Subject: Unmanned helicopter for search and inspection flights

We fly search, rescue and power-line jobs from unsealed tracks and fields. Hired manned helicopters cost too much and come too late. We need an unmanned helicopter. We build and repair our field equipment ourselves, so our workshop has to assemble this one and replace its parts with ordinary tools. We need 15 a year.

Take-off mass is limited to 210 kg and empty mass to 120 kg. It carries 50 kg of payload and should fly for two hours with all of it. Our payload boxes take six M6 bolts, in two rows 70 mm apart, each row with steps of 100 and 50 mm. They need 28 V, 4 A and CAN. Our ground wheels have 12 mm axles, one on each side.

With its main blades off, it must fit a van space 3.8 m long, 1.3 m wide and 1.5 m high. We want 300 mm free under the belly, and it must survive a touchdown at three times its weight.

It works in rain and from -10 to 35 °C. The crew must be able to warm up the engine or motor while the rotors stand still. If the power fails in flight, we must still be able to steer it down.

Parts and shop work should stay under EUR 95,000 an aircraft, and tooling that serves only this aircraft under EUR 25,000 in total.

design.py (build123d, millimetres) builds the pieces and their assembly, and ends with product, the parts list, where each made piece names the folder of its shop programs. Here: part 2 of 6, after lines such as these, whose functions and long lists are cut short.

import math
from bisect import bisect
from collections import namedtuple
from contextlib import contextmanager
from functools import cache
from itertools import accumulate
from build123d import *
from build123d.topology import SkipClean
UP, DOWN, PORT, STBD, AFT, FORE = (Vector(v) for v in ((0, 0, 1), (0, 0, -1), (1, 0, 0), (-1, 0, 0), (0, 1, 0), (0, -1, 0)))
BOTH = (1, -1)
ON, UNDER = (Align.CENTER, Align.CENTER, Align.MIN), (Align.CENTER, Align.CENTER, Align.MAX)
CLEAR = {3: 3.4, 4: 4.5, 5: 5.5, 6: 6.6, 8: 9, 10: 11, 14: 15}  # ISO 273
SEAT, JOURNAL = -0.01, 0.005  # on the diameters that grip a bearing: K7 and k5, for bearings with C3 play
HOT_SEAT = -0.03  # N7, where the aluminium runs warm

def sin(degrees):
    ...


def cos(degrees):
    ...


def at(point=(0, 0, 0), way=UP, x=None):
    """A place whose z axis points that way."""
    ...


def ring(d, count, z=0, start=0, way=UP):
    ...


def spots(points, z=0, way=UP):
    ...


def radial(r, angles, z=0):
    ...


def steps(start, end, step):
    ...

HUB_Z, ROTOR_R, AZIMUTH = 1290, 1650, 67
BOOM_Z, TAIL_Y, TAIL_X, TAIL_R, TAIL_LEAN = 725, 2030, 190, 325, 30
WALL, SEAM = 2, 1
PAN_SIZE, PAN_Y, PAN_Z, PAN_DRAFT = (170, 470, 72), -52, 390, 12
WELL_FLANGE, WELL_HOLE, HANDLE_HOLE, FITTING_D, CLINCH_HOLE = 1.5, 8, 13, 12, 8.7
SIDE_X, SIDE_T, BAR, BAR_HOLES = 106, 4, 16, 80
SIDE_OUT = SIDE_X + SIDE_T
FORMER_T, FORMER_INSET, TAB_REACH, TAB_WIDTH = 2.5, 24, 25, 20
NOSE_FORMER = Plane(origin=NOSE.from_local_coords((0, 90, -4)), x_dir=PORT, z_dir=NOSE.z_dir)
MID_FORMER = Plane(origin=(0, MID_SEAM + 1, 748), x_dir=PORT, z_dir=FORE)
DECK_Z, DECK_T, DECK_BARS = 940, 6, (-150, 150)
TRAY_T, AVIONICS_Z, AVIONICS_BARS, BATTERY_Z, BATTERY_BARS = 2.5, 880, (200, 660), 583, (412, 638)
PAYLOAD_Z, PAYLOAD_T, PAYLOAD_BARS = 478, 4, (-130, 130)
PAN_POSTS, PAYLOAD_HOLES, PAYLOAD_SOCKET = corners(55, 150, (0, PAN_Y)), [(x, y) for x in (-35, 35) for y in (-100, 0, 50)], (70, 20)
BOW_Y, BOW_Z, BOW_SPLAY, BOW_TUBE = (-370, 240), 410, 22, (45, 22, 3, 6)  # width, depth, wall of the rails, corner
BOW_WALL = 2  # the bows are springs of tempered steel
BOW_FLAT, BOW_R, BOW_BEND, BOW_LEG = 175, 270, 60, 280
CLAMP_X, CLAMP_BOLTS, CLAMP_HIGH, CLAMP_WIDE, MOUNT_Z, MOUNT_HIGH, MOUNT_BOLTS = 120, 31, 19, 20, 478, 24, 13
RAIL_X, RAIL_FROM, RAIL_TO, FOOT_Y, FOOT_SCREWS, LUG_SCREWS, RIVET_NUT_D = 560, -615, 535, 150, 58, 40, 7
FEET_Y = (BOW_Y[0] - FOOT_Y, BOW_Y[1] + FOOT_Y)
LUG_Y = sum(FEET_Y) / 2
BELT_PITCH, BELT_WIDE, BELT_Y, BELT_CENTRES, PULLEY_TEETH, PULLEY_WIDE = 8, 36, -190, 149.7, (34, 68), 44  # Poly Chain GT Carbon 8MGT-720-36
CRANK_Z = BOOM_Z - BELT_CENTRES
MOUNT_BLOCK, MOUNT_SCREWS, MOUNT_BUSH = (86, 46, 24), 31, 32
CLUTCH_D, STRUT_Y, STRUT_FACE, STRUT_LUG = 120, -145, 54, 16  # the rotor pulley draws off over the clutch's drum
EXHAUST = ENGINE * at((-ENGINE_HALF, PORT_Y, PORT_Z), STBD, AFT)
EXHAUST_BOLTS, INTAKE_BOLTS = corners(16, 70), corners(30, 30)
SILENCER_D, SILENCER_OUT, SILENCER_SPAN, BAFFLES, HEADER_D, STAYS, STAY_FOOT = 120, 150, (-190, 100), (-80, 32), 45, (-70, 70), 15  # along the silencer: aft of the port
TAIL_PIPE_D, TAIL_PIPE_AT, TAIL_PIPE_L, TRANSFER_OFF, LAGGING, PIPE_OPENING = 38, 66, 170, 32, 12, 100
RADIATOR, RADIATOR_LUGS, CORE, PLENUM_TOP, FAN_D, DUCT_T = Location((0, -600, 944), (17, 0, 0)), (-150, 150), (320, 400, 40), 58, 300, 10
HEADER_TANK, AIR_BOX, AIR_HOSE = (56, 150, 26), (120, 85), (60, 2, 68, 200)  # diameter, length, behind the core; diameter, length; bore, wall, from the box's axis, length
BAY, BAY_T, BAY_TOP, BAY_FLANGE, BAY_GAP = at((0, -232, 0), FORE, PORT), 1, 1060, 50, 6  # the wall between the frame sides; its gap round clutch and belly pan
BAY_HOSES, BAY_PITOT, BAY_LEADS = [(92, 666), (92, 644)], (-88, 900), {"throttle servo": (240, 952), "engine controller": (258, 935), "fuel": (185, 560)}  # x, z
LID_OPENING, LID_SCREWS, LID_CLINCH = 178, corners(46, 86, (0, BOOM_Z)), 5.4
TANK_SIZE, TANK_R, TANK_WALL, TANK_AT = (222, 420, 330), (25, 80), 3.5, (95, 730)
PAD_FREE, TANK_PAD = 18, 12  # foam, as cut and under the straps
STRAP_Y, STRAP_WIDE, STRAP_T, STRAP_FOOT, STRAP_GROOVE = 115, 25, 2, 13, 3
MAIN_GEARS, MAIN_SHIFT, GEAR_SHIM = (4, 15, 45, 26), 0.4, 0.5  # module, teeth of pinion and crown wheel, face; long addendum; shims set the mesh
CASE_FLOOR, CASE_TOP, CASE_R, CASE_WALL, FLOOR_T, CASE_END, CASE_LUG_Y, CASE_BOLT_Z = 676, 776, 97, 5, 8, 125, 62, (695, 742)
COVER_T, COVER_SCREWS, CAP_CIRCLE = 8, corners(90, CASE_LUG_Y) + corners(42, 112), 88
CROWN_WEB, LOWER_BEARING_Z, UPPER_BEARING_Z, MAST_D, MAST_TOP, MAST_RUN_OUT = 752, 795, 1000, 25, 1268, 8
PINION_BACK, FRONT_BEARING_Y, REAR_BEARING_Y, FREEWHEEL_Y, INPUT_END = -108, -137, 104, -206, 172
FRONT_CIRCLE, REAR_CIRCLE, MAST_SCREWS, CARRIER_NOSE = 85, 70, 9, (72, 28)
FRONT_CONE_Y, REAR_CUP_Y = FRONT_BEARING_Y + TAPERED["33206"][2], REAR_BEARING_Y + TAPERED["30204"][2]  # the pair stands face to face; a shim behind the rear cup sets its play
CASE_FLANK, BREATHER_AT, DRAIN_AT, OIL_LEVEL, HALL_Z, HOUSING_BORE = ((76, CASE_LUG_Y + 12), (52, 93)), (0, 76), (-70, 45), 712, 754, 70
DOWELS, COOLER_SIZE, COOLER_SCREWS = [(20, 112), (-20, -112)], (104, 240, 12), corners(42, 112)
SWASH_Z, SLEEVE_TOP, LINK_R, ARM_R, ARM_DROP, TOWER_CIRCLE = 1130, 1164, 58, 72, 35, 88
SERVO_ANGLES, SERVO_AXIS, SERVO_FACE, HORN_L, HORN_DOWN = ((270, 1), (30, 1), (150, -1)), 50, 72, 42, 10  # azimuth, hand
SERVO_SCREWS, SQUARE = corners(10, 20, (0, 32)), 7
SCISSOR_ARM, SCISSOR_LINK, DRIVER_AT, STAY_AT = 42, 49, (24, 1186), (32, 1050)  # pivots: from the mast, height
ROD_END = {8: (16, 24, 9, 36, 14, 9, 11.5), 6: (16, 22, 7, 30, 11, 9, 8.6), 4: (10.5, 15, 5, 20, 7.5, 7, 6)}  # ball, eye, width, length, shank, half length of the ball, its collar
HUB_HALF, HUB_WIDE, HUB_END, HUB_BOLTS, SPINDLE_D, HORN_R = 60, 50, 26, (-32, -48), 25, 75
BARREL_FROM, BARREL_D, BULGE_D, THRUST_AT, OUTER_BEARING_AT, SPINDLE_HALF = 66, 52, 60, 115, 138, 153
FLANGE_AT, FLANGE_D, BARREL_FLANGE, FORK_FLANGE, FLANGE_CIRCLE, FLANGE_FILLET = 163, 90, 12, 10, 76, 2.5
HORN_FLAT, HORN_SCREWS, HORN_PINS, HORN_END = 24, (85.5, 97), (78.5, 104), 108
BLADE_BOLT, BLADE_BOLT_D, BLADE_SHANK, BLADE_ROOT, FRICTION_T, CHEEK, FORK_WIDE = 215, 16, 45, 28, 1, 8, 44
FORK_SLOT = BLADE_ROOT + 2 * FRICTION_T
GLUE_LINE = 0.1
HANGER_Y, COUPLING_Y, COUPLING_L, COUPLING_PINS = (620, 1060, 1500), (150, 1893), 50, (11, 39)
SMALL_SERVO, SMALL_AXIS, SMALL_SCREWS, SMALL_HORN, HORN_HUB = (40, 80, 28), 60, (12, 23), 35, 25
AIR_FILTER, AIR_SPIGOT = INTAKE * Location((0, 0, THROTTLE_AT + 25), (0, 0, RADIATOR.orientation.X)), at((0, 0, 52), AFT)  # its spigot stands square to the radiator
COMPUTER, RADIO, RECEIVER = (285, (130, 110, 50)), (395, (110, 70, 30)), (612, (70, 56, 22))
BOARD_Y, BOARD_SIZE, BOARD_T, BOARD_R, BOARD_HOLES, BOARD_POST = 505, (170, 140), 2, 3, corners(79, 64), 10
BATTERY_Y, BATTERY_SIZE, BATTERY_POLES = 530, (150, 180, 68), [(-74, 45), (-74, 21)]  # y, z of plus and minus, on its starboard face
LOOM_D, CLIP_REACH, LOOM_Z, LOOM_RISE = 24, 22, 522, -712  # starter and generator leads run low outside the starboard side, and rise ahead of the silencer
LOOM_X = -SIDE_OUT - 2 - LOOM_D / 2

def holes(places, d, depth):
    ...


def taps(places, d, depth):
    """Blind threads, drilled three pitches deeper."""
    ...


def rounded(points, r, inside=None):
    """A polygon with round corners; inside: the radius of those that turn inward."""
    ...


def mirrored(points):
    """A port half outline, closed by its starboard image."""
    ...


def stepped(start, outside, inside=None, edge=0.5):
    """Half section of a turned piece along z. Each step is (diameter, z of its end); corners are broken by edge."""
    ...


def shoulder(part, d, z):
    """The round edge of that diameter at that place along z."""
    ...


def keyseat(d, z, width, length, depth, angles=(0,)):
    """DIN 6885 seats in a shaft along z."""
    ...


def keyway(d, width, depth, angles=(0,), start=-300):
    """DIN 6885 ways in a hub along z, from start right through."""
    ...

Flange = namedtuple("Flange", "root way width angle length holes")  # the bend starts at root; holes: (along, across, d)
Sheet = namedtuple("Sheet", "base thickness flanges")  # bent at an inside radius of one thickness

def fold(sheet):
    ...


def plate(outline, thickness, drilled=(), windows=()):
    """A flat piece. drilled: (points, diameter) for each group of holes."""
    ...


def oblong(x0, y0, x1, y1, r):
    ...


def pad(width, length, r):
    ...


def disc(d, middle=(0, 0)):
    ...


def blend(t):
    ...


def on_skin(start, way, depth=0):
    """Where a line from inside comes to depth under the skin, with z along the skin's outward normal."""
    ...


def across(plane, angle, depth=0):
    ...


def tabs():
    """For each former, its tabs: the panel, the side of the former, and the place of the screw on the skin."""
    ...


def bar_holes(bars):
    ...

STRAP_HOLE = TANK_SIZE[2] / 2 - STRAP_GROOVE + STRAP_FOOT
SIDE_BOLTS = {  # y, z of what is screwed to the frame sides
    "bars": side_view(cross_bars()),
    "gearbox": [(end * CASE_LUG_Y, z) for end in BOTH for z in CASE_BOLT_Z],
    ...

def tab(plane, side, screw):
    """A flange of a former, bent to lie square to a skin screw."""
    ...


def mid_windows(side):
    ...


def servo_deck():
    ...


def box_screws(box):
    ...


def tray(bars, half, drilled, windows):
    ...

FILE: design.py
def avionics_tray():
    drilled = [(box_screws(COMPUTER) + box_screws(RADIO) + box_screws(RECEIVER), WELL_HOLE), ([(x, y + BOARD_Y) for x, y in BOARD_HOLES], 4.2)]
    return tray(AVIONICS_BARS, SIDE_X - 12, drilled, [oblong(-52, y - half, 52, y + half, 12) for y, half in ((COMPUTER[0], 46), (RADIO[0], 26), (BOARD_Y, 56))]
                + [oblong(-28, RECEIVER[0] - 30, 28, RECEIVER[0] + 30, 12)])


BATTERY_STRAP_HOLES = [(side * (BATTERY_SIZE[0] / 2 + 16), BATTERY_Y + end * 50) for side in BOTH for end in BOTH]


def battery_tray():
    """A lip at each end of the battery; the straps hold it down"""
    roots = [(end, BATTERY_Y + end * (BATTERY_SIZE[1] / 2 + 0.5)) for end in BOTH]
    sheet = tray(BATTERY_BARS, SIDE_X - 4, [(BATTERY_STRAP_HOLES, CLINCH_HOLE)], [oblong(-60, BATTERY_Y - 72, 60, BATTERY_Y + 72, 15)])
    with BuildSketch() as base:
        add(sheet.base)
        for end, y in roots:
            with Locations((0, y + end * (30 - TRAY_T))):
                Rectangle(50, 60, mode=Mode.SUBTRACT)
            with Locations((-27.5, y + end * 20), (27.5, y + end * 20)):
                SlotOverall(56, 5, rotation=90, mode=Mode.SUBTRACT)
    return Sheet(base.sketch, TRAY_T, [Flange((0, y - end * TRAY_T), (0, end), 50, 90, 12, []) for end, y in roots])


def payload_plate():
    outline = oblong(-SIDE_X + 12, PAN_POSTS[1][1] - 14, SIDE_X - 12, PAYLOAD_BARS[1] + 12, 8)
    drilled = [(bar_holes(PAYLOAD_BARS) + PAYLOAD_HOLES, CLEAR[6]), (PAN_POSTS, CLEAR[5]), ([PAYLOAD_SOCKET], FITTING_D + 0.5)]
    return plate(outline, PAYLOAD_T, drilled, [oblong(-38, -200, 38, -150, 12), oblong(-40, 68, 40, 112, 12), disc(30, (0, 15))])


def make_servo_deck():
    return fold(servo_deck())


def make_avionics_tray():
    return fold(avionics_tray())


def make_battery_tray():
    return fold(battery_tray())


def make_payload_plate():
    return fold(payload_plate())


PAN_POST = PAYLOAD_Z - PAYLOAD_T - PAN_Z - WALL - 1


def make_pan_post():
    with BuildPart() as post:
        revolve(stepped(0, [(12, PAN_POST)]), Axis.Z)
        taps([at((0, 0, PAN_POST)), at(way=DOWN)], 5, 15)
    return post.part


def battery_strap():
    """A hat of 1.5 mm sheet over the battery; the flat is its crown."""
    return Bar(20, 1.5, [("FEED", 22), ("BEND", 90, 4), ("FEED", BATTERY_SIZE[2] - 8), ("BEND", -90, 4), ("FEED", BATTERY_SIZE[0] - 5.5),
                         ("BEND", -90, 4), ("FEED", BATTERY_SIZE[2] - 8), ("BEND", 90, 4), ("FEED", 22)], (-BATTERY_SIZE[0] / 2 - 27.25, 0.75))


def tank_strap():
    """A band round the tank, in the plane of its section: x up the frame side, y outward."""
    foot, heel, half = 22, 4, STRAP_T / 2
    r, high = TANK_R[1] - STRAP_GROOVE + half, TANK_SIZE[0] + TANK_PAD - STRAP_GROOVE - TANK_R[1] - heel - half
    moves = [("FEED", foot), ("BEND", 90, heel), ("FEED", high), ("BEND", -90, r), ("FEED", TANK_SIZE[2] - 2 * TANK_R[1]),
             ("BEND", -90, r), ("FEED", high), ("BEND", 90, heel), ("FEED", foot)]
    return Bar(STRAP_WIDE, STRAP_T, moves, (STRAP_GROOVE - TANK_SIZE[2] / 2 - foot - heel - half, half))


Bar = namedtuple("Bar", "width depth moves start heading", defaults=(0,))  # bent in the xy plane, depth in that plane


def centre_line(bar):
    point, heading, edges = Vector(*bar.start), bar.heading, []
    for word, amount, *r in bar.moves:
        way = Vector(cos(heading), sin(heading))
        if word == "FEED":
            edges.append(Edge.make_line(point, point + way * amount))
        else:
            chord = 2 * r[0] * sin(abs(amount) / 2)
            edges.append(Edge.make_tangent_arc(point, way, point + Vector(cos(heading + amount / 2), sin(heading + amount / 2)) * chord))
            heading += amount
        point = edges[-1] @ 1
    return Wire(edges)


def band(bar, screws):
    with BuildPart() as strap:
        with BuildSketch(Plane(origin=bar.start, x_dir=AFT, z_dir=PORT)):
            Rectangle(bar.depth, bar.width)
        sweep(path=centre_line(bar))
        holes([at((side * screws, bar.depth, 0), AFT) for side in BOTH], CLEAR[6], bar.depth)
    return strap.part


def make_battery_strap():
    return band(battery_strap(), BATTERY_STRAP_HOLES[0][0])


def make_tank_strap():
    return band(tank_strap(), STRAP_HOLE)


def tank_pad():
    return plate(pad(260, STRAP_WIDE, 5), PAD_FREE)


def make_tank_pad():
    return fold(tank_pad())


def tank_body(depth):
    """The tank's outside, or what lies depth under it. Each strap lies in a groove."""
    def section(y, inset):
        with BuildSketch(Plane.XZ.offset(y)) as outline:
            Rectangle(TANK_SIZE[0] - 2 * inset, TANK_SIZE[2] - 2 * inset)
            fillet(outline.vertices().group_by(Axis.X)[-1], TANK_R[1] - inset)
            fillet(outline.vertices().group_by(Axis.X)[0], TANK_R[0] - inset)
        return outline.sketch

    floor = STRAP_WIDE / 2 + 0.6 + 0.4 * depth
    with BuildPart() as body:
        extrude(section(0, depth), TANK_SIZE[1] / 2 - depth, both=True)
        fillet(body.edges().group_by(Axis.Y)[0] + body.edges().group_by(Axis.Y)[-1], 20 - depth)
        for y in (STRAP_Y, -STRAP_Y):
            extrude(section(y, -1), floor + STRAP_GROOVE, both=True, mode=Mode.SUBTRACT)
            loft([section(y + end * (floor + rise), depth + STRAP_GROOVE - rise) for end, rise in ((-1, STRAP_GROOVE), (-1, 0), (1, 0), (1, STRAP_GROOVE))], ruled=True)
    return body.part


TANK_PLUG, PLUG_D = Pos(-25, 0, TANK_SIZE[2] / 2), 44
TANK_OUTLET, OUTLET_D = at((5, 0, -TANK_SIZE[2] / 2), DOWN, STBD), 14


def make_fuel_tank():
    """25 litres a side"""
    with BuildPart() as tank:
        add(tank_body(0))
        add(tank_body(TANK_WALL), mode=Mode.SUBTRACT)
        holes([TANK_PLUG], PLUG_D, 10)
        holes([TANK_OUTLET], OUTLET_D, 10)
    return tank.part


def make_engine_mount():
    """Holds a rubber bush, and slides on the frame side"""
    wide, high, thick = MOUNT_BLOCK
    with BuildPart() as mount:
        extrude(rounded(mirrored([(12, -high / 2), (wide / 2, -8), (wide / 2, 8), (12, high / 2)]), 6), thick, dir=UP)
        holes([at((0, 0, thick))], MOUNT_BUSH, thick)
        holes(spots([(end * MOUNT_SCREWS, 0) for end in BOTH], thick), 8, thick)
    return mount.part


# ================================================================ cooling air
# The whole grille feeds the fan and the engine's air hose. The radiator's warm air stays in the engine bay, between the duct floor and the bay wall,
# and leaves by the cheek slots and the belly's outlet. Belt, tanks, battery and avionics lie behind the wall, in outside air.
def along_radiator(plane):
    """How far behind the radiator's middle its underside meets that plane."""
    frame = Plane(RADIATOR)
    return round((plane.origin - frame.origin).dot(plane.z_dir) / frame.y_dir.dot(plane.z_dir), 1)


def duct_floor():
    """Foam round the radiator, out to the skin"""
    frame, (tank_d, tank_long, tank_back) = Plane(RADIATOR), HEADER_TANK
    stretch = steps(along_radiator(NOSE_FORMER), along_radiator(MID_FORMER.offset(FORMER_T + DUCT_T)), 50)
    edge = [(round(on_skin(frame.from_local_coords((0, y, DUCT_T)), PORT, WALL).position.X, 1), y) for y in stretch]
    hose = frame.to_local_coords((AIR_FILTER * AIR_SPIGOT).position)
    with BuildSketch() as outline:
        with BuildLine():
            for side in BOTH:
                Spline(*((side * x, y) for x, y in edge))
            for x, y in (edge[0], edge[-1]):
                Line((x, y), (-x, y))
        make_face()
    openings = [pad(*CORE[:2], 10), oblong(-tank_long / 2, 0, tank_long / 2, CORE[1] / 2 + tank_back + tank_d / 2 - 5, 1)]
    return plate(outline.sketch, DUCT_T, [([(hose.X, hose.Y)], AIR_HOSE[0] + 2 * AIR_HOSE[1])], openings)


def former_seal(plane, rows, side, rim, closing=()):
    """Foam on one side of a former, out to those points of the skin, with a notch for each tab on that side."""
    edge = [(round(p.X, 1), round(p.Y, 1)) for p in (plane.to_local_coords(place.position) for place in rim)]
    with BuildSketch() as outline:
        with BuildLine():
            Spline(*edge)
            Polyline(edge[-1], *closing, edge[0])
        make_face()
        for flange in (tab(plane, side, screw) for _, facing, screw in rows if facing == side):
            with Locations(at(flange.root, UP, flange.way) * Pos(-8, 0)):
                Rectangle(40, TAB_WIDTH + 2, align=(Align.MIN, Align.CENTER), mode=Mode.SUBTRACT)
    return outline.sketch


def duct_front():
    """Closes the gap over the nose former"""
    floor = NOSE_FORMER.to_local_coords(Plane(RADIATOR).from_local_coords((0, along_radiator(NOSE_FORMER), DUCT_T))).Y
    base = NOSE_FORMER.shift_origin(NOSE_FORMER.from_local_coords((0, floor, 0)))
    rim = [across(base, a, WALL) for a in (0, 4, 9, 16, 30, 90, 150, 164, 171, 176, 180)]
    return plate(former_seal(NOSE_FORMER, tabs()[0], -1, rim), DUCT_T)


def bay_seal(side):
    """Closes a middle former to the skin and to the bay wall; the port one also covers its windows"""
    face, inner, top = MID_FORMER.offset(FORMER_T), SIDE_OUT + FORMER_T + 0.5, BAY_TOP + 2 * DUCT_T
    joggle = dict.fromkeys((-34, -30), WALL + WELL_FLANGE)  # where the belly steps in under the cowl
    rim = [on_skin(face.origin + PORT * side * inner, DOWN, WALL), *(across(face, 90 - side * (90 - a), WALL + joggle.get(a, 0)) for a in range(-62, 47, 4)),
           on_skin((0, face.origin.Y, top), PORT * side, WALL)]
    closing = [(side * x, z - face.origin.Z) for x, z in ((SIDE_X, top), (SIDE_X, DECK_Z), (inner, DECK_Z))]
    outline = former_seal(MID_FORMER, [row for row in tabs()[1] if row[2].position.X * side > 0], 1, rim, closing)
    if side > 0:
        return plate(outline, DUCT_T, [([(x, z - face.origin.Z) for x, z in BAY_LEADS.values()], 12)])
    return plate(outline, DUCT_T, [], [*mid_windows(side), Pos(LOOM_X + LOOM_D / 2, LOOM_Z - face.origin.Z) * pad(2 * LOOM_D, LOOM_D, LOOM_D / 2 - 1)])


def bay_wall():
    """A channel between the frame sides, ahead of the belt; x to port, y up. Its tongue reaches down into the belly pan"""
    half, low = SIDE_X - 2 * BAY_T, PAYLOAD_Z - PAYLOAD_T
    tongue = [(PAN_SIZE[0] / 2 + (z - PAN_Z) * sin(PAN_DRAFT) / cos(PAN_DRAFT) - BAY_GAP, z) for z in (PAN_Z + BAY_GAP, low + 30)]
    with BuildSketch() as base:
        Polygon(*mirrored([(half, low), (half, BAY_TOP)]), align=None)
        add(rounded(mirrored(tongue), 18))
    middle, back = (low + BAY_TOP) / 2, SIDE_BOLTS["former"][0][0] - BAY.position.Y - BAY_T
    flanges = [Flange((side * half, middle), (side, 0), BAY_TOP - low, -90, BAY_FLANGE, [(back, side * (z - middle), CLEAR[6]) for _, z in SIDE_BOLTS["former"]]) for side in BOTH]
    openings = [disc(LID_OPENING, (0, BOOM_Z)), disc(CLUTCH_D + 2 * BAY_GAP, (0, CRANK_Z)), oblong(-28, CRANK_Z, 28, BOOM_Z, 1)]
    return plate(base.sketch, BAY_T, [(LID_SCREWS, LID_CLINCH), (BAY_HOSES, 14), ([BAY_PITOT], 10)], openings)._replace(flanges=flanges)


def pulley_lid():
    """Covers the opening through which the rotor pulley and the belt come out"""
    x, z = LID_SCREWS[0]
    with BuildSketch() as outline:
        add([disc(LID_OPENING + 10, (0, BOOM_Z)), oblong(-x - 12, CRANK_Z + 48, x + 12, z + 10, 5)])
    return plate(outline.sketch, BAY_T, [(LID_SCREWS, CLEAR[4])], [disc(CLUTCH_D + 2 * BAY_GAP, (0, CRANK_Z))])


def make_duct_floor():
    return fold(duct_floor())


def make_duct_front():
    return fold(duct_front())


def make_bay_seal_port():
    return fold(bay_seal(1))


def make_bay_seal_starboard():
    return fold(bay_seal(-1))


def make_bay_wall():
    return fold(bay_wall())


def make_pulley_lid():
    return fold(pulley_lid())


# ================================================================ landing gear
def bow():
    """In its own slanted plane: x across, -y down the legs. The tube's section stays level at the crown."""
    foot = (BOW_FLAT + BOW_R * sin(BOW_BEND) + BOW_LEG * cos(BOW_BEND), BOW_R * (1 - cos(BOW_BEND)) + BOW_LEG * sin(BOW_BEND))
    moves = [("FEED", BOW_LEG), ("BEND", -BOW_BEND, BOW_R), ("FEED", 2 * BOW_FLAT), ("BEND", -BOW_BEND, BOW_R), ("FEED", BOW_LEG)]
    return Bar(*BOW_TUBE[:2], moves, (-foot[0], -foot[1]), BOW_BEND)


def leg_end(side):
    """At a leg's end, z up the leg, x along the depth of the tube."""
    x, y = bow().start
    return at((-side * x, y, 0), (-side * cos(BOW_BEND), sin(BOW_BEND), 0), (side * sin(BOW_BEND), cos(BOW_BEND), 0)) * Rot(0, 0, -side * BOW_SPLAY)


def tube_section(grow=0, hollow=True, wall=BOW_TUBE[2]):
    width, depth, _, r = BOW_TUBE
    with BuildSketch() as section:
        RectangleRounded(depth + 2 * grow, width + 2 * grow, r + grow)
        if hollow:
            RectangleRounded(depth - 2 * wall, width - 2 * wall, r - wall, mode=Mode.SUBTRACT)
    return section.sketch.face()


def bow_place(end):
    """end: -1 the front bow, 1 the rear one."""
    return Location((0, BOW_Y[end > 0], BOW_Z), (0, 0, 0 if end < 0 else 180)) * Rot(90 - BOW_SPLAY, 0, 0)


def make_landing_bow():
    with BuildPart() as tube:
        sweep(leg_end(-1) * tube_section(wall=BOW_WALL), centre_line(bow()))
    return tube.part

def foot(side):
    """The flared shoe of a front leg; its origin lies on the rail."""
    leg = Pos(-side * RAIL_X, -FEET_Y[0], -BOW_TUBE[1]) * bow_place(-1) * leg_end(side)
    with BuildPart() as shoe:
        with BuildSketch():
            RectangleRounded(BOW_TUBE[0], 2 * FOOT_SCREWS + 24, 14)
        extrude(amount=5)
        sole = Pos(0, 0, 5) * pad(BOW_TUBE[0] - 1, 2 * FOOT_SCREWS - 16, 13)
        loft([sole, leg * Pos(0, 0, 5) * tube_section(6, False), leg * Pos(0, 0, 50) * tube_section(2.8, False)])
        extrude(leg * tube_section(0.2, False), 70, dir=Plane(leg).z_dir, mode=Mode.SUBTRACT)
        holes(spots([(0, end * FOOT_SCREWS) for end in BOTH], 5), CLEAR[5], 5)
    return shoe.part


def make_foot_port():
    return foot(1)


def make_foot_starboard():
    return foot(-1)


RAIL_SCREWS = [y + end * gap for y, gap in ((FEET_Y[0], FOOT_SCREWS), (FEET_Y[1], FOOT_SCREWS), (LUG_Y, LUG_SCREWS)) for end in BOTH]


def make_foot_rail():
    with BuildPart() as rail:
        extrude(at((0, RAIL_FROM, 0), AFT, UP) * tube_section(), RAIL_TO - RAIL_FROM, dir=AFT)
        holes(spots([(0, y) for y in RAIL_SCREWS], BOW_TUBE[1] / 2), RIVET_NUT_D, BOW_TUBE[2])
    return rail.part


def make_rail_tip():
    """z out of the rail's end, x up"""
    with BuildPart() as tip:
        loft([tube_section(0, False), Pos(3, 0, 35) * pad(19, 43, 6), Pos(13, 0, 68) * pad(12, 32, 4), Pos(26, 0, 90) * pad(6, 14, 2)])
        extrude(tube_section(-BOW_TUBE[2] - 0.2, False), 18, dir=DOWN)
    return tip.part


def make_wheel_lug():
    """Takes the axle of a ground-handling wheel"""
    with BuildPart() as lug:
        with BuildSketch(Plane.YZ) as side:
            Polygon(*mirrored([(LUG_SCREWS + 12, 0), (LUG_SCREWS + 12, 9), (26, 9), (16, 26)]), align=None)
            fillet(side.vertices().filter_by(lambda v: v.Y > 1), 4)
            with Locations((0, 14)):
                Circle(6.1, mode=Mode.SUBTRACT)
        extrude(amount=14, both=True)
        holes(spots([(0, end * LUG_SCREWS) for end in BOTH], 9), CLEAR[5], 9)
    return lug.part


def make_bow_clamp():
    """Half a clamp; y from the split toward its back"""
    width, depth, _, r = BOW_TUBE
    with BuildPart() as clamp:
        with BuildSketch() as outline:
            with Locations((0, (CLAMP_HIGH + 0.5) / 2)):
                RectangleRounded(2 * CLAMP_BOLTS + 20, CLAMP_HIGH - 0.5, 2)
            RectangleRounded(width, depth, r, mode=Mode.SUBTRACT)
        extrude(amount=CLAMP_WIDE / 2, both=True)
        holes([at((end * CLAMP_BOLTS, CLAMP_HIGH, 0), AFT) for end in BOTH], CLEAR[8], CLAMP_HIGH)
    return clamp.part


def make_gear_spacer():
    with BuildPart() as spacer:
        revolve(stepped(0, [(14, MOUNT_Z - BOW_Z - CLAMP_HIGH)], [(8.5, MOUNT_Z - BOW_Z - CLAMP_HIGH)]), Axis.Z)
    return spacer.part


def make_gear_mount():
    with BuildPart() as mount:
        Box(2 * (CLAMP_X - SIDE_OUT), 2 * CLAMP_BOLTS + 20, MOUNT_HIGH, align=ON)
        holes(spots([(0, end * CLAMP_BOLTS) for end in BOTH], MOUNT_HIGH), 8, MOUNT_HIGH)
        holes([at((CLAMP_X - SIDE_OUT, end * MOUNT_BOLTS, MOUNT_HIGH / 2), PORT) for end in BOTH], CLEAR[8], 2 * (CLAMP_X - SIDE_OUT))
    return mount.part


# ================================================================ exhaust. In EXHAUST z runs out of the port and x aft
EXHAUST_FLANGE_T, SILENCER_WALL, PIPE_WALL, STAY_T = 6, 1, 1.5, 2.5
SILENCER = EXHAUST * at((SILENCER_SPAN[0], 0, SILENCER_OUT), PORT, DOWN)  # z aft, x toward the engine
SILENCER_L = SILENCER_SPAN[1] - SILENCER_SPAN[0]
HEADER_L, TRANSFER_L = SILENCER_OUT - SILENCER_D / 2 + 12, BAFFLES[1] - BAFFLES[0] + 12
STAY_BOLTS = [(y - math.copysign(STAY_FOOT, y), z) for y in STAYS for _, z in EXHAUST_BOLTS[:2]]


def exhaust_flange():
    return plate(oblong(-30, -84, 30, 84, 12), EXHAUST_FLANGE_T, [(EXHAUST_BOLTS, CLEAR[8]), ([(0, 0)], HEADER_D + 0.2)])


def silencer_disc(transfer=False, perforated=False):
    """The gas enters the middle chamber, passes the perforations into the front one, and the transfer pipe into the rear one"""
    small = [(x + 13 * (k % 2) / 2, 11.5 * k) for k in range(-4, 5) for x in range(-26, 53, 13)]
    small = [p for p in small if math.hypot(*p) < SILENCER_D / 2 - 9 and math.hypot(p[0] + TRANSFER_OFF, p[1]) > TAIL_PIPE_D / 2 + 9]
    return plate(disc(SILENCER_D - 2 * SILENCER_WALL - 0.2), PIPE_WALL, [([(-TRANSFER_OFF, 0)], TAIL_PIPE_D + 0.2)] * transfer + [(small, 8)] * perforated)


def silencer_stay():
    """x out from the engine's side"""
    half, root = EXHAUST_BOLTS[0][1] + 14, 2 * STAY_T
    with BuildSketch() as base:
        Polygon((root, -half), (root + 8, -half), (SILENCER_OUT - 22, -62), (SILENCER_OUT - 22, 62), (root + 8, half), (root, half), align=None)
        add(disc(SILENCER_D + 0.2, (SILENCER_OUT, 0)), mode=Mode.SUBTRACT)
    foot = Flange((root, 0), (-1, 0), 2 * half, 90, STAY_FOOT - root + 10, [(STAY_FOOT - root, z, CLEAR[8]) for _, z in EXHAUST_BOLTS[:2]])
    return plate(base.sketch, STAY_T, [], [oblong(22, -48, 72, 48, 16)])._replace(flanges=[foot])


def make_exhaust_flange():
    return fold(exhaust_flange())


def make_silencer_end():
    return fold(silencer_disc())


def make_front_baffle():
    return fold(silencer_disc(transfer=True, perforated=True))


def make_rear_baffle():
    return fold(silencer_disc(transfer=True))


def make_silencer_stay():
    return fold(silencer_stay())


def tube(d, wall, length):
    with BuildPart() as part:
        Cylinder(d / 2, length, align=ON)
        Cylinder(d / 2 - wall, length, align=ON, mode=Mode.SUBTRACT)
    return part.part


def make_header_pipe():
    return tube(HEADER_D, PIPE_WALL, HEADER_L)


def make_silencer_shell():
    with BuildPart() as shell:
        add(tube(SILENCER_D, SILENCER_WALL, SILENCER_L))
        holes([at((SILENCER_D / 2, 0, -SILENCER_SPAN[0]), PORT)], HEADER_D + 0.2, 20)
        holes([at((-SILENCER_D / 2, 0, TAIL_PIPE_AT - SILENCER_SPAN[0]), STBD)], TAIL_PIPE_D + 0.2, 20)
    return shell.part


def make_transfer_pipe():
    return tube(TAIL_PIPE_D, PIPE_WALL, TRANSFER_L)


def make_tail_pipe():
    return tube(TAIL_PIPE_D, PIPE_WALL, TAIL_PIPE_L)


# ================================================================ first stage and main gearbox
BELT_LINE, BELT_BACK, BELT_GUIDE_D = 0.8, 2.5, 93  # the clutch's collar and the belt flange guide the belt
GROOVE_DEEP, GROOVE_R, GROOVE_FLANK, TOOTH_R = 3.6, 2.2, 16, 0.8  # pulley groove 8MGT, G8M of ISO 13050
PULLEY_D = [round(BELT_PITCH * teeth / math.pi - 2 * BELT_LINE, 1) for teeth in PULLEY_TEETH]
CLUTCH_SLEEVE, FLANGE_SPIGOT, FREEWHEEL = 45, 6, (30, 62, 16)
CRANK_BEARING = STRUT_Y - 8 - BELT_Y - PULLEY_WIDE / 2  # behind the engine pulley


def half_tooth(r, module, teeth, shift=0, backlash=0):
    """Half the angle of an involute tooth at that radius, in radians."""
    def involute(a):
        return math.tan(a) - a

    pitch, pressure = module * teeth / 2, math.radians(20)
    base = pitch * math.cos(pressure)
    return (math.pi / 2 + 2 * shift * math.tan(pressure) - backlash / module) / teeth + involute(pressure) - involute(math.acos(min(base / r, 1)))


def pulley_outline(teeth):
    r = PULLEY_D[PULLEY_TEETH.index(teeth)] / 2
    with BuildSketch() as groove:
        with Locations((r - GROOVE_DEEP + GROOVE_R, 0)):
            Circle(GROOVE_R)
            flank = [(run * cos(GROOVE_FLANK) - GROOVE_R * sin(GROOVE_FLANK), GROOVE_R * cos(GROOVE_FLANK) + run * sin(GROOVE_FLANK)) for run in (0, GROOVE_DEEP)]
            Polygon(*((x, -y) for x, y in flank), *flank[::-1], align=None)
    with BuildSketch() as outline:
        Circle(r)
        with PolarLocations(0, teeth, 180 / teeth):
            add(groove.sketch, mode=Mode.SUBTRACT)
        fillet(outline.vertices().filter_by(lambda v: abs(math.hypot(v.X, v.Y) - r) < 0.01 and abs(v.Y) > 0.01), TOOTH_R)
    return outline.sketch


def make_engine_pulley():
    with BuildPart() as pulley:
        extrude(pulley_outline(PULLEY_TEETH[0]), PULLEY_WIDE, dir=UP)
        revolve(stepped(0, [(PULLEY_D[0] + 4, PULLEY_WIDE)], [(CLUTCH_SLEEVE, PULLEY_WIDE)]), Axis.Z, mode=Mode.INTERSECT)
        keyway(CLUTCH_SLEEVE, 14, 3.8)
    return pulley.part


PULLEY_WEB = PULLEY_WIDE / 2 - FREEWHEEL[2]
PULLEY_HUB, PULLEY_RIM, PULLEY_DISC = 84, 155, 10  # diameters; the thickness of the disc between them
FREEWHEEL_CLIP = (PULLEY_WEB - 2.15, PULLEY_WEB)  # groove for DIN 472 62 x 2


def make_rotor_pulley():
    lip = PULLEY_WIDE - PULLEY_WEB
    with BuildPart() as pulley:
        extrude(pulley_outline(PULLEY_TEETH[1]), PULLEY_WIDE, dir=UP)
        revolve(stepped(0, [(PULLEY_D[1] + 4, PULLEY_WIDE)], [(FREEWHEEL[1] + 0.1, FREEWHEEL_CLIP[0]), (65, FREEWHEEL_CLIP[1]),
                                                             (FREEWHEEL[1] - 0.05, lip), (56, lip + 3), (PULLEY_RIM, PULLEY_WIDE)]), Axis.Z, mode=Mode.INTERSECT)
        with BuildSketch(*(Plane(at((0, 0, (PULLEY_WIDE + side * PULLEY_DISC) / 2), UP * side)) for side in BOTH)):
            Circle(PULLEY_RIM / 2)
            Circle(PULLEY_HUB / 2, mode=Mode.SUBTRACT)
        extrude(amount=PULLEY_WIDE, mode=Mode.SUBTRACT)
        holes(ring((PULLEY_HUB + PULLEY_RIM) / 2, 8, lip + 3, 22.5), 25, PULLEY_WIDE)
        keyway(FREEWHEEL[1], 6, 2)
    return pulley.part


def washer_piece(d, thick, screw):
    with BuildPart() as washer:
        revolve(stepped(0, [(d, thick)], [(CLEAR[screw], thick)]), Axis.Z)
    return washer.part


def make_belt_flange():
    """Centred in the engine pulley; its journal runs in the yoke's bearing"""
    end = CRANK_BEARING + 15.5
    with BuildPart() as flange:
        revolve(stepped(0.5 - FLANGE_SPIGOT, [(CLUTCH_SLEEVE - 0.02, 0), (BELT_GUIDE_D, 3), (38, CRANK_BEARING), (30 + JOURNAL, end)], [(CLEAR[10], end)]), Axis.Z)
    return flange.part


def make_shaft_washer():
    return washer_piece(38, 5, 10)


FREEWHEEL_SPACER = (38, 30.05, FRONT_BEARING_Y - FREEWHEEL_Y - 2 * FREEWHEEL[2])  # outside, bore, length


def make_freewheel_spacer(stock=0):
    """Hardened and plunge-ground, as the gearbox's front seal, DIN 3760 38 x 52 x 7, runs on it. stock: left on a side for grinding"""
    outside, bore, length = FREEWHEEL_SPACER
    with BuildPart() as spacer:
        revolve(stepped(0, [(outside + 2 * stock, length)], [(bore - 2 * stock, length)], 0.5 + stock), Axis.Z)
    return spacer.part


PINION_KEY, FREEWHEEL_KEY, CROWN_KEY = (PINION_BACK + 11.5, 8, 22), (FREEWHEEL_Y + 17, 8, 28), (CROWN_WEB + 22, 10, 36)  # middle, width, length
PINION_TOE, PINION_BORE, PINION_SPACER = -66.2, 28, (32, 1.8)  # the spacer's diameter and wall
PINION_SEAT = PINION_BORE + 0.02  # n6


def make_pinion_spacer():
    """Keeps the pinion on its seat from the rear bearing, so the shaft has no groove where it bends"""
    return tube(*PINION_SPACER, REAR_BEARING_Y - PINION_TOE)


def make_input_shaft():
    with BuildPart() as shaft:
        revolve(stepped(FREEWHEEL_Y + 0.5, [(30 + JOURNAL, FRONT_CONE_Y), (36, PINION_BACK - GEAR_SHIM), (PINION_SEAT, PINION_TOE - 1),
                                            (PINION_BORE - 0.1, REAR_BEARING_Y - 0.5), (20 + JOURNAL, INPUT_END)], edge=0.3), Axis.Z)
        keyseat(PINION_SEAT, *PINION_KEY, 4.01, (0, 180))
        keyseat(30 + JOURNAL, *FREEWHEEL_KEY, 3.1 + JOURNAL / 2)
        taps([at((0, 0, FREEWHEEL_Y + 0.5), DOWN)], 10, 23)
        holes([at((11, 0, COUPLING_Y[0] + COUPLING_PINS[0]), PORT)], 5, 22)
    return shaft.part


def case_outline():
    quarter = [(CASE_R + CASE_WALL, 24), (93, CASE_LUG_Y - 17), (SIDE_X, CASE_LUG_Y - 12), (SIDE_X, CASE_LUG_Y + 12), *CASE_FLANK, (52, CASE_END)]
    return rounded(mirrored([(x, -y) for x, y in reversed(quarter)] + quarter), 3, 10.5)


def on_flank(side, end, z):
    """The middle of one of the case's four slanted walls."""
    (x0, y0), (x1, y1) = CASE_FLANK
    return at((side * (x0 + x1) / 2, end * (y0 + y1) / 2, z), (side * (y1 - y0), end * (x0 - x1), 0))


SIGHT_GLASS, SPEED_SENSOR = on_flank(1, -1, OIL_LEVEL), on_flank(-1, 1, HALL_Z)  # the sensor counts the heels of the crown wheel's teeth
CARRIER_BORES, RING_GROOVE = (74, 56), (-5.7, -3, 1.6)  # front, rear; from, to and depth for an O-ring of 2 mm


def carrier_screws(rear):
    return [at((0, CASE_END if rear else -CASE_END, BOOM_Z), AFT if rear else FORE, UP) * p for p in ring(REAR_CIRCLE if rear else FRONT_CIRCLE, 4, 0, 45)]


def make_gear_case():
    with BuildPart() as case:
        extrude(Pos(0, 0, CASE_FLOOR) * case_outline(), CASE_TOP - CASE_FLOOR, dir=UP)
        holes([at((0, 0, CASE_TOP))], 2 * CASE_R, CASE_TOP - CASE_FLOOR - FLOOR_T)
        for rear, bore in enumerate(CARRIER_BORES):
            holes([at((0, CASE_END if rear else -CASE_END, BOOM_Z), AFT if rear else FORE)], bore, 40)
            taps(carrier_screws(rear), 6, 13)
        taps(spots(COVER_SCREWS, CASE_TOP), 6, 14)
        holes(spots(DOWELS, CASE_TOP), 6, 11)
        holes(spots(DOWELS, CASE_TOP), 5.8, 13)
        taps(spots(COOLER_SCREWS, CASE_FLOOR, DOWN), 6, 12)
        taps([at((side * SIDE_X, y, z), PORT * side) for side in BOTH for y, z in SIDE_BOLTS["gearbox"]], 8, 15)
        holes([at((*DRAIN_AT, CASE_FLOOR), DOWN)], 8, FLOOR_T)
        holes([SIGHT_GLASS], 12, 12)
        holes([SPEED_SENSOR], 8, 12)
    return case.part


COVER_TOP, MAST_COLLAR, COVER_SPIGOT = CASE_TOP + COVER_T, LOWER_BEARING_Z + 17, 2 * CASE_R - 0.25
BOSS_TOP = MAST_COLLAR + 3


def make_gear_cover():
    with BuildPart() as cover:
        extrude(Pos(0, 0, CASE_TOP) * case_outline(), COVER_T, dir=UP)
        with Locations((0, 0, CASE_TOP)):
            Cylinder(COVER_SPIGOT / 2, 3, align=UNDER)
            Cylinder(CAP_CIRCLE / 2 + 8, BOSS_TOP - CASE_TOP, align=ON)
        holes([at((0, 0, BOSS_TOP))], 72 + HOT_SEAT, BOSS_TOP - LOWER_BEARING_Z)
        holes([at((0, 0, BOSS_TOP))], 64, 60)
        holes([at((0, 0, CASE_TOP - 3), DOWN)], 2 * CASE_R - 12, 4)
        holes(spots(COVER_SCREWS, COVER_TOP), CLEAR[6], COVER_T)
        holes(spots(DOWELS, COVER_TOP), 6.02, COVER_T)
        holes(spots([BREATHER_AT], COVER_TOP), 8, COVER_T)
        taps(ring(CAP_CIRCLE, 6, BOSS_TOP), 6, 15)
    return cover.part


HOUSING_HIGH = DECK_Z - DECK_T - 1 - BOSS_TOP


def make_mast_housing():
    """Holds the lower bearing down against the lift, and centres the guide tower with the upper one"""
    with BuildPart() as housing:
        revolve(stepped(MAST_COLLAR - BOSS_TOP, [(71.92, 0), (CAP_CIRCLE + 16, 10), (HOUSING_BORE + 6, HOUSING_HIGH)],
                        [(62, -2), (48, 0), (55, 7), (HOUSING_BORE, HOUSING_HIGH)]), Axis.Z)
        holes(ring(CAP_CIRCLE, 6, 10), CLEAR[6], 10)
    return housing.part


def carrier_spigot(bore):
    start, end, depth = RING_GROOVE
    return [(bore - 0.03, start), (bore - 2 * depth, end), (bore - 0.03, 0)]


def strut_lugs(d):
    """A ring with a lug on each side for a strut's rod end."""
    with BuildSketch() as outline:
        Circle(d / 2)
        RectangleRounded(STRUT_LUG, 2 * STRUT_FACE, 1)
        fillet(outline.vertices().filter_by(lambda v: abs(math.hypot(v.X, v.Y) - d / 2) < 0.01 and abs(v.Y) > 1), 6.5)
    return outline.sketch


def strut_taps(z):
    return [at((0, side * STRUT_FACE, z), AFT * side) for side in BOTH]


def make_front_carrier():
    """z out of the case"""
    seat, (nose, end) = -FRONT_BEARING_Y - CASE_END, CARRIER_NOSE
    with BuildPart() as carrier:
        revolve(stepped(-FRONT_CONE_Y - CASE_END, [*carrier_spigot(CARRIER_BORES[0]), (FRONT_CIRCLE + 12, 10), (2 * STRUT_FACE + 2, end)],
                        [(62 + HOT_SEAT, seat), (54, seat + 3), (46, end - 7), (52, end)], 0.3), Axis.Z)
        with BuildSketch(Plane.XY.offset(9)):
            Circle(STRUT_FACE + 2)
            add(strut_lugs(nose), mode=Mode.SUBTRACT)
        extrude(amount=end, mode=Mode.SUBTRACT)
        holes(ring(FRONT_CIRCLE, 4, 9, 45), CLEAR[6], 9)
        taps(strut_taps(-STRUT_Y - CASE_END), 8, 14)
    return carrier.part


YOKE_D, YOKE_SPAN, YOKE_SEAT, YOKE_CLIP = 76, (-10, 12), 62.02, (65, 2.15)  # from and to, about the struts' plane; H7; groove for DIN 472 62 x 2


def make_strut_yoke():
    """Carries the bearing behind the engine pulley. Two struts stand between it and the gearbox"""
    (start, end), (_, d, width) = YOKE_SPAN, BEARINGS["6206"]
    with BuildPart() as yoke:
        extrude(Pos(0, 0, start) * strut_lugs(YOKE_D), end - start, dir=UP)
        holes([at((0, 0, end))], YOKE_SEAT, end + width / 2)
        holes([at((0, 0, end))], d - 6, end - start)
        holes([at((0, 0, width / 2), DOWN)], *YOKE_CLIP)
        taps(strut_taps(0), 8, 14)
    return yoke.part


def make_rear_carrier():
    with BuildPart() as carrier:
        revolve(stepped(REAR_BEARING_Y - CASE_END, [*carrier_spigot(CARRIER_BORES[1]), (REAR_CIRCLE + 12, 9)],
                        [(47 + HOT_SEAT, REAR_CUP_Y + GEAR_SHIM - CASE_END), (40, -3), (29, 2), (35, 9)], 0.3), Axis.Z)
        holes(ring(REAR_CIRCLE, 4, 9, 45), CLEAR[6], 9)
    return carrier.part


CROWN_TURN = -90 - AZIMUTH  # a gap of the crown wheel faces the pinion


def make_mast():
    """Where it bends most, over the upper bearing, its seat runs out into the shank in a wide radius"""
    shank = UPPER_BEARING_Z + 17 + math.sqrt(MAST_RUN_OUT ** 2 - (MAST_RUN_OUT - (30 - MAST_D) / 2) ** 2)
    with BuildPart() as mast:
        revolve(stepped(CROWN_WEB + 0.5, [(35 + 2 * JOURNAL, MAST_COLLAR), (42, MAST_COLLAR + 14), (35, UPPER_BEARING_Z), (30 + JOURNAL, shank), (MAST_D, MAST_TOP)]), Axis.Z)
        with BuildSketch(Plane.XZ) as run_out:
            with Locations((MAST_D / 2 + MAST_RUN_OUT, shank)):
                Circle(MAST_RUN_OUT)
        revolve(run_out.sketch, Axis.Z, mode=Mode.SUBTRACT)
        fillet(shoulder(mast, 30 + JOURNAL, UPPER_BEARING_Z), 1)
        keyseat(35 + 2 * JOURNAL, *CROWN_KEY, 5 + JOURNAL, (0, 180))
        taps(spots([(0, end * MAST_SCREWS) for end in BOTH], CROWN_WEB + 0.5, DOWN), 8, 19)
        holes([at((0, MAST_D, HUB_Z + z), AFT) for z in HUB_BOLTS], 8.05, 2 * MAST_D)
        holes([at((0, MAST_D / 2, DRIVER_AT[1]), AFT)], *DOG_HOLE)
    return mast.part


def make_mast_washer():
    with BuildPart() as washer:
        revolve(stepped(0, [(46, 5)]), Axis.Z)
        holes(spots([(0, end * MAST_SCREWS) for end in BOTH], 5), CLEAR[8], 5)
    return washer.part


# ================================================================ swashplate and its links
def make_guide_tower():
    seat = UPPER_BEARING_Z + 17
    with BuildPart() as tower:
        revolve(stepped(DECK_Z - 19, [(HOUSING_BORE - 0.05, DECK_Z), (TOWER_CIRCLE + 14, DECK_Z + 10), (70, seat + 9), (36, STAY_AT[1] - 7), (32, STAY_AT[1] + 10), (29.96, SLEEVE_TOP)],
                        [(63.6, UPPER_BEARING_Z - 2), (62 + SEAT, seat), (54, seat + 4), (MAST_D + 2.5, SLEEVE_TOP)]), Axis.Z)
        holes(ring(TOWER_CIRCLE, 6, DECK_Z + 10), 6, 10)
        holes([at((-16, 0, STAY_AT[1]), STBD)], *DOG_HOLE)
    return tower.part


SWASH_BALL, SWASH_BEARING, SWASH_SEAT = (30, 55, 32, 20, 47), (65, 85, 10), -22  # GE 30 FW: bore, outside, widths, sphere; 61813
ARM_FACE, LINK_FACE, ARM_WIDE = ARM_R - ROD_END[6][5], LINK_R - ROD_END[6][5], 14
ARM_ANGLES, LINK_ANGLES = [a for a, _ in SERVO_ANGLES] + [90], (0, 90, 270)


def make_fixed_ring():
    low, high, half = -ARM_DROP - ARM_WIDE / 2, -ARM_DROP + ARM_WIDE / 2, SWASH_BALL[3] / 2
    with BuildPart() as swash:
        with BuildSketch(Plane.XY.offset(low)) as star:
            Circle(38)
            with Locations(*(Rot(0, 0, a) for a in ARM_ANGLES)):
                RectangleRounded(ARM_FACE, ARM_WIDE + 2, 2, align=(Align.MIN, Align.CENTER))
            fillet(star.vertices().filter_by(lambda v: abs(math.hypot(v.X, v.Y) - 38) < 0.01 and abs(v.Y) > 1), 6.5)
        extrude(amount=ARM_WIDE)
        revolve(stepped(high, [(70, SWASH_SEAT), (65 + 2 * JOURNAL, SWASH_SEAT + 10), (62, SWASH_SEAT + 12.6), (64.9, half + 5)]), Axis.Z)
        revolve(stepped(low, [(58, -half - 4), (51, -half), (55 + SEAT, half), (58, half + 2.1), (55.1, half + 5)], edge=0), Axis.Z, mode=Mode.SUBTRACT)
        taps(radial(ARM_FACE, ARM_ANGLES, -ARM_DROP), 6, 14)
    return swash.part


def make_turning_ring():
    with BuildPart() as swash:
        revolve(stepped(SWASH_SEAT - 5, [(2 * LINK_FACE + 3, 9)], [(85.1, SWASH_SEAT - 3.1), (88.5, SWASH_SEAT), (85 + SEAT, SWASH_SEAT + 10), (77, 9)]), Axis.Z)
        with Locations(*(Rot(0, 0, a) * Pos(LINK_FACE + 5, 0, 0) for a in LINK_ANGLES)):
            Box(10, 60, 24, mode=Mode.SUBTRACT)
        holes(radial(LINK_FACE, LINK_ANGLES), 6, 12)
    return swash.part


LUG_WIDE, ARM_T, DOG_HOLE = 12, 7.9, (3.6, 3)  # the hole for a set screw's dog point: diameter, depth


def scissor_clamp(bore, pivot):
    """A slit collar with a lug for the scissor's arm, and a boss for the set screw that fixes its phase"""
    with BuildPart() as clamp:
        with BuildSketch() as outline:
            Circle(bore / 2 + 4.5)
            RectangleRounded(pivot + 7, LUG_WIDE, 2, align=(Align.MIN, Align.CENTER))
            RectangleRounded(bore / 2 + 15, 20, 2, align=(Align.MAX, Align.CENTER))
            RectangleRounded(11, bore / 2 + 8, 1, align=(Align.CENTER, Align.MIN))
            fillet(outline.vertices().filter_by(lambda v: abs(math.hypot(v.X, v.Y) - bore / 2 - 4.5) < 0.01 and abs(v.Y) > 1), 1.6)
            Circle(bore / 2, mode=Mode.SUBTRACT)
            Rectangle(bore, 3.4, align=(Align.MAX, Align.CENTER), mode=Mode.SUBTRACT)
        extrude(amount=7, both=True)
        holes([at((pivot, LUG_WIDE / 2, 0), AFT)], 5, LUG_WIDE)
        holes([at((-bore / 2 - 9.5, 10, 0), AFT)], CLEAR[5], 10)
        holes([at((-bore / 2 - 9.5, -10, 0), FORE)], 5, 10)
        holes([at((0, bore / 2 + 8, 0), AFT)], 5, 10)
    return clamp.part


def make_driver_clamp():
    return scissor_clamp(MAST_D, DRIVER_AT[0])


def make_stay_clamp():
    return scissor_clamp(32, STAY_AT[0])


def make_scissor_arm():
    with BuildPart() as arm:
        with BuildSketch():
            with Locations((SCISSOR_ARM / 2, 0)):
                SlotCenterToCenter(SCISSOR_ARM, 13)
        extrude(amount=ARM_T)
        holes(spots([(0, 0), (SCISSOR_ARM, 0)], ARM_T), 8, ARM_T)
    return arm.part


def make_scissor_link():
    """z from its ball's centre up to its hinge"""
    with BuildPart() as link:
        revolve(stepped(ROD_END[6][3] - 12, [(6, ROD_END[6][3] + 2), (15, SCISSOR_LINK + 7)]), Axis.Z)
        with Locations(*(Pos(0, side * (LUG_WIDE / 2 + 3), SCISSOR_LINK + 1) for side in BOTH)):
            Box(20, 6, 22, mode=Mode.SUBTRACT)
        holes([at((0, LUG_WIDE / 2, SCISSOR_LINK), AFT)], 5, LUG_WIDE)
    return link.part


def horn(length, thick, hub, screw):
    """z along the servo's shaft, from its shoulder; a square drive"""
    with BuildPart() as arm:
        with BuildSketch(Plane.XY.offset(hub - thick)):
            with Locations((length / 2, 0)):
                SlotCenterToCenter(length, 2 * screw + 6 if screw > 4 else 14)
        extrude(amount=thick)
        Cylinder(screw + 3, hub, align=ON)
        Box(SQUARE + 0.04, SQUARE + 0.04, hub, align=ON, mode=Mode.SUBTRACT)
        holes(spots([(length, 0)], hub), screw, thick)
    return arm.part


SERVO_HORN_HUB = SERVO_FACE - 2 - ARM_FACE + 10


def make_servo_horn():
    return horn(HORN_L, 10, SERVO_HORN_HUB, 6)


def make_small_horn():
    return horn(SMALL_HORN, 6, HORN_HUB, 4)


ROD_IN = {8: 21, 6: 18, 4: 12}  # from a rod end's centre to the tip of the rod in it
PITCH_LINK = math.hypot(HORN_R - LINK_R, HUB_Z - SWASH_Z)
SERVO_LINK = SWASH_Z - ARM_DROP - DECK_Z - SERVO_AXIS + HORN_L * sin(HORN_DOWN)


def link_rod(centres, tommy=0, d=6):
    with BuildPart() as rod:
        revolve(stepped(ROD_IN[d], [(d, round(centres) - ROD_IN[d])], edge=0.6), Axis.Z)
        if tommy:
            holes([at((0, d / 2, round(centres) / 2), AFT)], tommy, d)
    return rod.part


def make_strut_rod():
    """A turnbuckle that sets the belt's tension, before the engine mounts are screwed tight; its upper thread is left-handed"""
    return link_rod(BELT_CENTRES, 3, 8)


def make_pitch_rod():
    """A turnbuckle, to track the blades: its upper thread is left-handed, and a pin in the cross hole turns it"""
    return link_rod(PITCH_LINK, 2)


def make_servo_rod():
    return link_rod(SERVO_LINK)


# ================================================================ main head
DAMPER, DAMPER_AT, END_WASHER = (46, 14), 20, (32, 6)  # outside, length; close to the teeter pin, the dampers bend the mast little
SHIM = (28, BARREL_FROM - DAMPER_AT - DAMPER[1])  # it meets the hub's mouth at the end of the flap
TEETER_PIN, TEETER_BUSH, TEETER_FLANGE, TEETER_BOSS = 16, (18, 17), (24, 1), (30, 37)  # the pin carries lift and torque; outside and length of bush and flange; the hub's boss and its face
TEETER_HALF = TEETER_BOSS[1] + TEETER_FLANGE[1] + 0.05
TEETER_SEAT, TEETER_JOURNAL = TEETER_PIN + 0.02, TEETER_PIN - 0.025  # tight in the spindle; f7 in the lined bushes (ISO 3547), which close as they are pressed in
SPINDLE_BOSS, SPINDLE_FLATS, SPINDLE_FILLET, HUB_BORE = (34, 16), 29, 3.5, 40  # diameter and half length of its middle
THRUST = (30, 52, 16, 4.25)  # 81206: bore, outside, height, each washer


def make_hub():
    with BuildPart() as hub:
        with BuildSketch(Plane.XZ) as side:
            Polygon(*mirrored([(20, -59), (53, -HUB_END), (HUB_HALF, -HUB_END), (HUB_HALF, HUB_END), (37, HUB_END), (31, 29)]), align=None)
            fillet(side.vertices().filter_by(lambda v: abs(v.X) < HUB_HALF - 1), 7)
            with Locations((27, -34), (-27, -34)):
                Circle(6.5, mode=Mode.SUBTRACT)
        extrude(amount=HUB_WIDE / 2, both=True)
        Cylinder(TEETER_BOSS[0] / 2, 2 * TEETER_BOSS[1], rotation=(90, 0, 0))
        holes([at((HUB_HALF, 0, 0), PORT)], HUB_BORE, 2 * HUB_HALF)
        holes([at((side * HUB_HALF, 0, 0), PORT * side) for side in BOTH], DAMPER[0], HUB_HALF - DAMPER_AT)
        holes([at((0, 0, -59), DOWN)], MAST_D + 0.02, 59 + MAST_TOP - HUB_Z + 0.5)
        holes([at((0, HUB_WIDE / 2, z), AFT) for z in HUB_BOLTS], 8.05, HUB_WIDE)
        holes([at((0, TEETER_BOSS[1], 0), AFT)], TEETER_BUSH[0], 2 * TEETER_BOSS[1])
    return hub.part


def make_spindle():
    (boss, half), end = SPINDLE_BOSS, SPINDLE_HALF - 0.05
    with BuildPart() as spindle:
        revolve(stepped(-end, [(SPINDLE_D, -half), (boss, half), (SPINDLE_D, end)]), Axis.Z)
        fillet(shoulder(spindle, SPINDLE_D, half) + shoulder(spindle, SPINDLE_D, -half), SPINDLE_FILLET)
        with Locations(*(Pos(0, side * (SPINDLE_FLATS / 2 + 3), 0) for side in BOTH)):
            Box(boss, 6, 2 * DAMPER_AT, mode=Mode.SUBTRACT)
        taps([at((0, 0, side * end), UP * side) for side in BOTH], 14, 34)
        holes([at((0, SPINDLE_D, 0), AFT)], TEETER_PIN, 2 * SPINDLE_D)
    return spindle.part


def make_teeter_pin():
    """Hardened and ground. It is pressed into the spindle, and rocks in the hub's two lined bushes"""
    with BuildPart() as pin:
        revolve(stepped(-TEETER_HALF, [(TEETER_JOURNAL, -SPINDLE_FLATS / 2), (TEETER_SEAT, SPINDLE_FLATS / 2), (TEETER_JOURNAL, TEETER_HALF)]), Axis.Z)
        taps([at((0, 0, side * TEETER_HALF), UP * side) for side in BOTH], 8, 20)
    return pin.part


def make_thrust_sleeve():
    """Centres the thrust bearing's shaft washer and backs it over its whole face"""
    bore, d, high, washer = THRUST
    with BuildPart() as sleeve:
        revolve(stepped(THRUST_AT + washer + 1, [(bore - 0.02, THRUST_AT + high), (d - 2, OUTER_BEARING_AT - 1), (END_WASHER[0], OUTER_BEARING_AT)],
                        [(SPINDLE_D + 0.05, OUTER_BEARING_AT)], 0.3), Axis.Z)
    return sleeve.part


def make_grip_shim():
    with BuildPart() as shim:
        revolve(stepped(0, [SHIM], [(SPINDLE_D + 0.1, SHIM[1])], 0.3), Axis.Z)
    return shim.part


def make_spindle_washer():
    return washer_piece(*END_WASHER, 14)


def make_grip_barrel():
    """z out along the blade from the mast, -x toward the leading edge"""
    neck, rise = FLANGE_AT - BARREL_FLANGE, (BULGE_D - BARREL_D) / 2
    with BuildPart() as barrel:
        revolve(stepped(BARREL_FROM, [(BARREL_D, HORN_END + 1 + rise), (BULGE_D, neck), (FLANGE_D, FLANGE_AT)],
                        [(42 + SEAT, BARREL_FROM + 9), (32, THRUST_AT), (THRUST[1] + SEAT, FLANGE_AT)]), Axis.Z)
        revolve(Face(Wire.make_polygon([(BARREL_D / 2, 0, HORN_END + 1), (BULGE_D / 2, 0, HORN_END + 1 + rise), (BULGE_D / 2, 0, THRUST_AT - 1), (BARREL_D / 2, 0, THRUST_AT - 1)])), Axis.Z)
        fillet(shoulder(barrel, BULGE_D, neck), FLANGE_FILLET)
        with Locations((-HORN_FLAT - 5, 0, BARREL_FROM)):
            Box(10, 40, HORN_END + 1 - BARREL_FROM, align=ON, mode=Mode.SUBTRACT)
        holes([at((-HORN_FLAT, 0, z), STBD) for z in HORN_SCREWS], 6, 10)
        holes([at((-HORN_FLAT, 0, z), STBD) for z in HORN_PINS], 4, 10)
        holes(ring(FLANGE_CIRCLE, 8, FLANGE_AT, 22.5), CLEAR[6], BARREL_FLANGE)
    return barrel.part

def make_grip_fork():
    with BuildPart() as fork:
        with Locations((0, 0, FLANGE_AT)):
            Cylinder(FLANGE_D / 2, FORK_FLANGE, align=ON)
            Cylinder(THRUST[1] / 2 - 0.03, 3, align=UNDER)
        with BuildSketch(Plane.XZ):
            with Locations((0, BLADE_BOLT)):
                Circle(FORK_WIDE / 2)
                Rectangle(FORK_WIDE, BLADE_BOLT - FLANGE_AT - FORK_FLANGE, align=(Align.CENTER, Align.MAX))
        extrude(amount=FORK_SLOT / 2 + CHEEK, both=True)
        with Locations((0, 0, FLANGE_AT + FORK_FLANGE)):
            Box(FLANGE_D, FORK_SLOT, 100, align=ON, mode=Mode.SUBTRACT)
        holes([at((0, 0, FLANGE_AT + FORK_FLANGE))], 24, 20)
        holes(ring(FLANGE_CIRCLE, 8, FLANGE_AT + FORK_FLANGE, 22.5), CLEAR[6], FORK_FLANGE)
        holes([at((0, 30, BLADE_BOLT), AFT)], BLADE_BOLT_D + 0.05, 60)
    return fork.part


HORN_FACE, HORN_SEAT = HORN_R - ROD_END[6][5], HORN_FLAT + 16


def make_pitch_horn():
    """In the plane of the head: x along the blade, -y toward the leading edge"""
    with BuildPart() as arm:
        extrude(rounded([(HORN_END, -HORN_FLAT), (70, -HORN_FLAT), (64, -38), (46, -40), (10, 14 - HORN_FACE), (-9, 14 - HORN_FACE), (-9, -HORN_FACE),
                         (16, -HORN_FACE), (65, -54), (78, -HORN_SEAT), (HORN_END, -HORN_SEAT)], 2, 4.5), 7, both=True)
        holes([at((x, -HORN_SEAT, 0), FORE) for x in HORN_SCREWS], CLEAR[6], HORN_SEAT)
        holes([at((x, -HORN_FLAT, 0), AFT) for x in HORN_PINS], 4, HORN_SEAT)
        holes([at((0, -HORN_FACE, 0), FORE)], 6, 14)
    return arm.part


def aerofoil(t):
    """Half thickness of NACA 0012 at that share of the chord, for a chord of 1."""
    return 0.6 * (0.2969 * math.sqrt(t) - 0.126 * t - 0.3516 * t ** 2 + 0.2843 * t ** 3 - 0.1015 * t ** 4)


CHORD_STEPS = [(1 - cos(a)) / 2 for a in steps(0, 180, 11.25)]


def foil_section(points, tail):
    """points: the upper side from the leading edge back, tail: the mirrored lower side."""
    return Wire([Edge.make_spline(tail[:0:-1] + points, parameters=list(range(2 * len(points) - 1))), Edge.make_line(points[-1], tail[-1])])


def blade_section(x, lead, chord, thick=1):
    sides = [[Vector(x, lead + chord * t, side * (chord * aerofoil(t) * thick + 0.4 * t)) for t in CHORD_STEPS] for side in BOTH]
    return foil_section(*sides)


def blade_sections(blade):
    """x along the span from the bolt and the quarter chord, -y toward the leading edge"""
    cuff = blade.cuff * blade.root_thick / blade.chord / 0.12
    neck = [blade_section(x, -blade.chord / 4 - 2 * (1 - blend(t)), blade.chord * (0.72 + 0.28 * blend(t)), 1 + (cuff - 1) * (1 - blend(t)))
            for t in steps(0, 1, 0.2) for x in [-blade.heel + t * (blade.blend_end + blade.heel)]]
    return neck + [blade_section(x, -chord / 4, chord) for x, chord in ((blade.span - blade.tip_taper, blade.chord), (blade.span, blade.tip_chord))]


def spar_outline(blade, aft):
    """What lies ahead of the glued joint, and so far behind it. Toward the root the spar widens into the lug."""
    root, tip = -blade.heel - 5, blade.span + 5
    return Face(Wire.make_polygon([(root, blade.lug + aft), (1.3 * blade.blend_end, aft), (tip, aft), (tip, -blade.chord), (root, -blade.chord)]))


def blade_body(blade, spar):
    """A solid metal spar as the nose and a light afterbody, half-lapped: together they balance on the quarter chord"""
    mode, gap = (Mode.INTERSECT, 0) if spar else (Mode.SUBTRACT, GLUE_LINE)
    with BuildPart() as ahead:
        extrude(spar_outline(blade, gap), blade.root_thick, both=True)
        extrude(Pos(0, 0, gap) * spar_outline(blade, blade.lap + gap), blade.root_thick + gap, dir=DOWN)
    with BuildPart() as body:
        add(Solid.make_loft(blade_sections(blade), ruled=True))
        with Locations(*(Pos(0, 0, side * (blade.root_thick / 2 + 10)) for side in BOTH)):
            Box(2 * blade.blend_end, 2 * blade.chord, 20, mode=Mode.SUBTRACT)
        add(ahead.part, mode=mode)
        holes([at((0, 0, blade.root_thick))], blade.hole, 2 * blade.root_thick)
    return body.part
